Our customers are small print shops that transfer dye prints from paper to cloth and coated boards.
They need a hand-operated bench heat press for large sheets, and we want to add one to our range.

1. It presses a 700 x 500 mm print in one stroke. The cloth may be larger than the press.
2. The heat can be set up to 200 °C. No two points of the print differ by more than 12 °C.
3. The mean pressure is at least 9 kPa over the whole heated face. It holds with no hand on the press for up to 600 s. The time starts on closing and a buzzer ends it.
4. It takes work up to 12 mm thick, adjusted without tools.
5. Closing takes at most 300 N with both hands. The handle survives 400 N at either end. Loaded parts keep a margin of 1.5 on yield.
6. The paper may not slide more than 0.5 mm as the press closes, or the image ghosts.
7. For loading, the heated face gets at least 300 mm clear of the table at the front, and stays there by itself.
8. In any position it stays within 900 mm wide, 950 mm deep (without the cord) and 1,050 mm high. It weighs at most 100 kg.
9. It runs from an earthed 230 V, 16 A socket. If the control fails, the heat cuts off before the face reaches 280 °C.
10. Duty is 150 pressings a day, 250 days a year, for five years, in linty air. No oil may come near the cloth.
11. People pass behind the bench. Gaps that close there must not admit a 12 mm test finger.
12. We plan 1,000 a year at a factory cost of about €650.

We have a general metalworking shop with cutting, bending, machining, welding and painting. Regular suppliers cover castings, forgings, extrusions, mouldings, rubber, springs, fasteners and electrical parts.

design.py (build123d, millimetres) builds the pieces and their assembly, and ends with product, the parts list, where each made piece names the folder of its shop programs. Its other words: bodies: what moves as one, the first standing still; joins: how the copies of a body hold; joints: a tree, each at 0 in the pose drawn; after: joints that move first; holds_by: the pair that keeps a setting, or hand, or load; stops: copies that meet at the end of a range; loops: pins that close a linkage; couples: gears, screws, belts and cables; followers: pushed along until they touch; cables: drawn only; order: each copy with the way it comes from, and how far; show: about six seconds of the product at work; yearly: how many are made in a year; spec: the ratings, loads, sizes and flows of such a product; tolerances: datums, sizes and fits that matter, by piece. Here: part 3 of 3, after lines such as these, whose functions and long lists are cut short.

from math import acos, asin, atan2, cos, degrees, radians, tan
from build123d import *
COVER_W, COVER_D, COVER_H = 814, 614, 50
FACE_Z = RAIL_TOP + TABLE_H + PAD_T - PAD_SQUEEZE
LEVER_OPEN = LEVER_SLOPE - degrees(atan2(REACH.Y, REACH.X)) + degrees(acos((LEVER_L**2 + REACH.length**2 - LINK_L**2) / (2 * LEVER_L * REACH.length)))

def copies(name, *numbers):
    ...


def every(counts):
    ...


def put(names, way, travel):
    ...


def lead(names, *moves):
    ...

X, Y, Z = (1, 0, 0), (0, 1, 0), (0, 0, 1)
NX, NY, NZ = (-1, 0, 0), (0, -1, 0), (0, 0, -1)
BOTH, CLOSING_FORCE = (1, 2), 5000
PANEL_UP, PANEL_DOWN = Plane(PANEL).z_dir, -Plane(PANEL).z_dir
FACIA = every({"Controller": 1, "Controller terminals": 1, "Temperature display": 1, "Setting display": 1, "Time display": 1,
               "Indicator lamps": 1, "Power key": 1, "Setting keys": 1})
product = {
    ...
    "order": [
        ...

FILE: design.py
        # The breaker gets its tails on the bench; the cord comes to the terminal block
        {"group": "breaker", "steps": [{"put": ["Breaker bracket-1"]}, put(copies("Clinch nut", 7, 8), PANEL_DOWN, 10), put("Breaker-1, Breaker toggle-1", PANEL_UP, 60)]},
        {"group": "relay", "steps": [{"put": ["Heat sink-1"]}, put("Solid state relay-1", Y, 20), put("Relay screw-1, Relay screw-2", Y, 35)]},

        {"group": "box", "steps": [
            {"put": ["Control box-1"]}, put(copies("Clinch nut", 1, 2), Y, 130),
            lead(copies("Clinch nut", 3, 5), (0, -5, 0), (0, 0, 30), (0, 30, 0)), lead(copies("Clinch nut", 4, 6), (0, -5, 0), (0, 0, -30), (0, 30, 0)), put(every({"Earth stud": 4}), NZ, 15),
            put("Block stud-1", NY, 15), put("Terminal block-2", Y, 130), put("Block nut-1", Y, 130),
            lead("@breaker", 45 * PANEL_DOWN, (0, 140, 0)), put("Breaker screw-1, Breaker screw-2", PANEL_UP, 15),
            put(FACIA, PANEL_UP, 80), lead("Controller clamp-1", 75 * PANEL_DOWN, (0, 140, 0)),
            lead("@relay", (0, 0, 25), (0, 120, 0)), put("Sink screw-1, Sink screw-2", NZ, 15),
            put(every({"Cable gland": 3}), NZ, 15),
            *[lead(names, (0, 0, 25), (0, 100, 0)) for names in (copies("Gland nut", 2, 3, 4), *[every({name: 4}) for name in ("Earth lug", "Lock washer", "Earth nut")])]]},
        {"group": "back", "steps": [{"put": ["Box back-1"]}, put("Earth stud-5", Y, 15), *[put(name, NY, 15) for name in ("Earth lug-5", "Lock washer-5", "Earth nut-5")]]},
        put("@box", Y, 130), put("Box screw-1, Box screw-2", NY, 15), put("@back", Y, 20), put(every({"Back screw": 4}), Y, 15), put("Mains plug-1", Y, 30)],
    "show": [{"light": True, "seconds": 0.5}, {"move": {"handle": LEVER_OPEN}, "seconds": 2}, {"move": {"knob 1": -360}, "seconds": 0.7}, {"move": {"knob 1": 0}, "seconds": 0.7},
             {"move": {"handle": 0}, "seconds": 2}],
    "spec": {"volts": 230, "watts": 3000, "hot": {"Platen-1": 220, "Heater-1": 260, "Heater-2": 260}, "size": [COVER_W, None, None], "grams": 87000,
             "loads": [{"joint": "handle", "newtons": 400}, {"on": "Pad-1", "newtons": CLOSING_FORCE, "way": NZ, "at": [0, 0, FACE_Z]},
                       {"on": "Platen-1", "newtons": CLOSING_FORCE, "way": Z, "at": [0, 0, FACE_Z]}]},
}
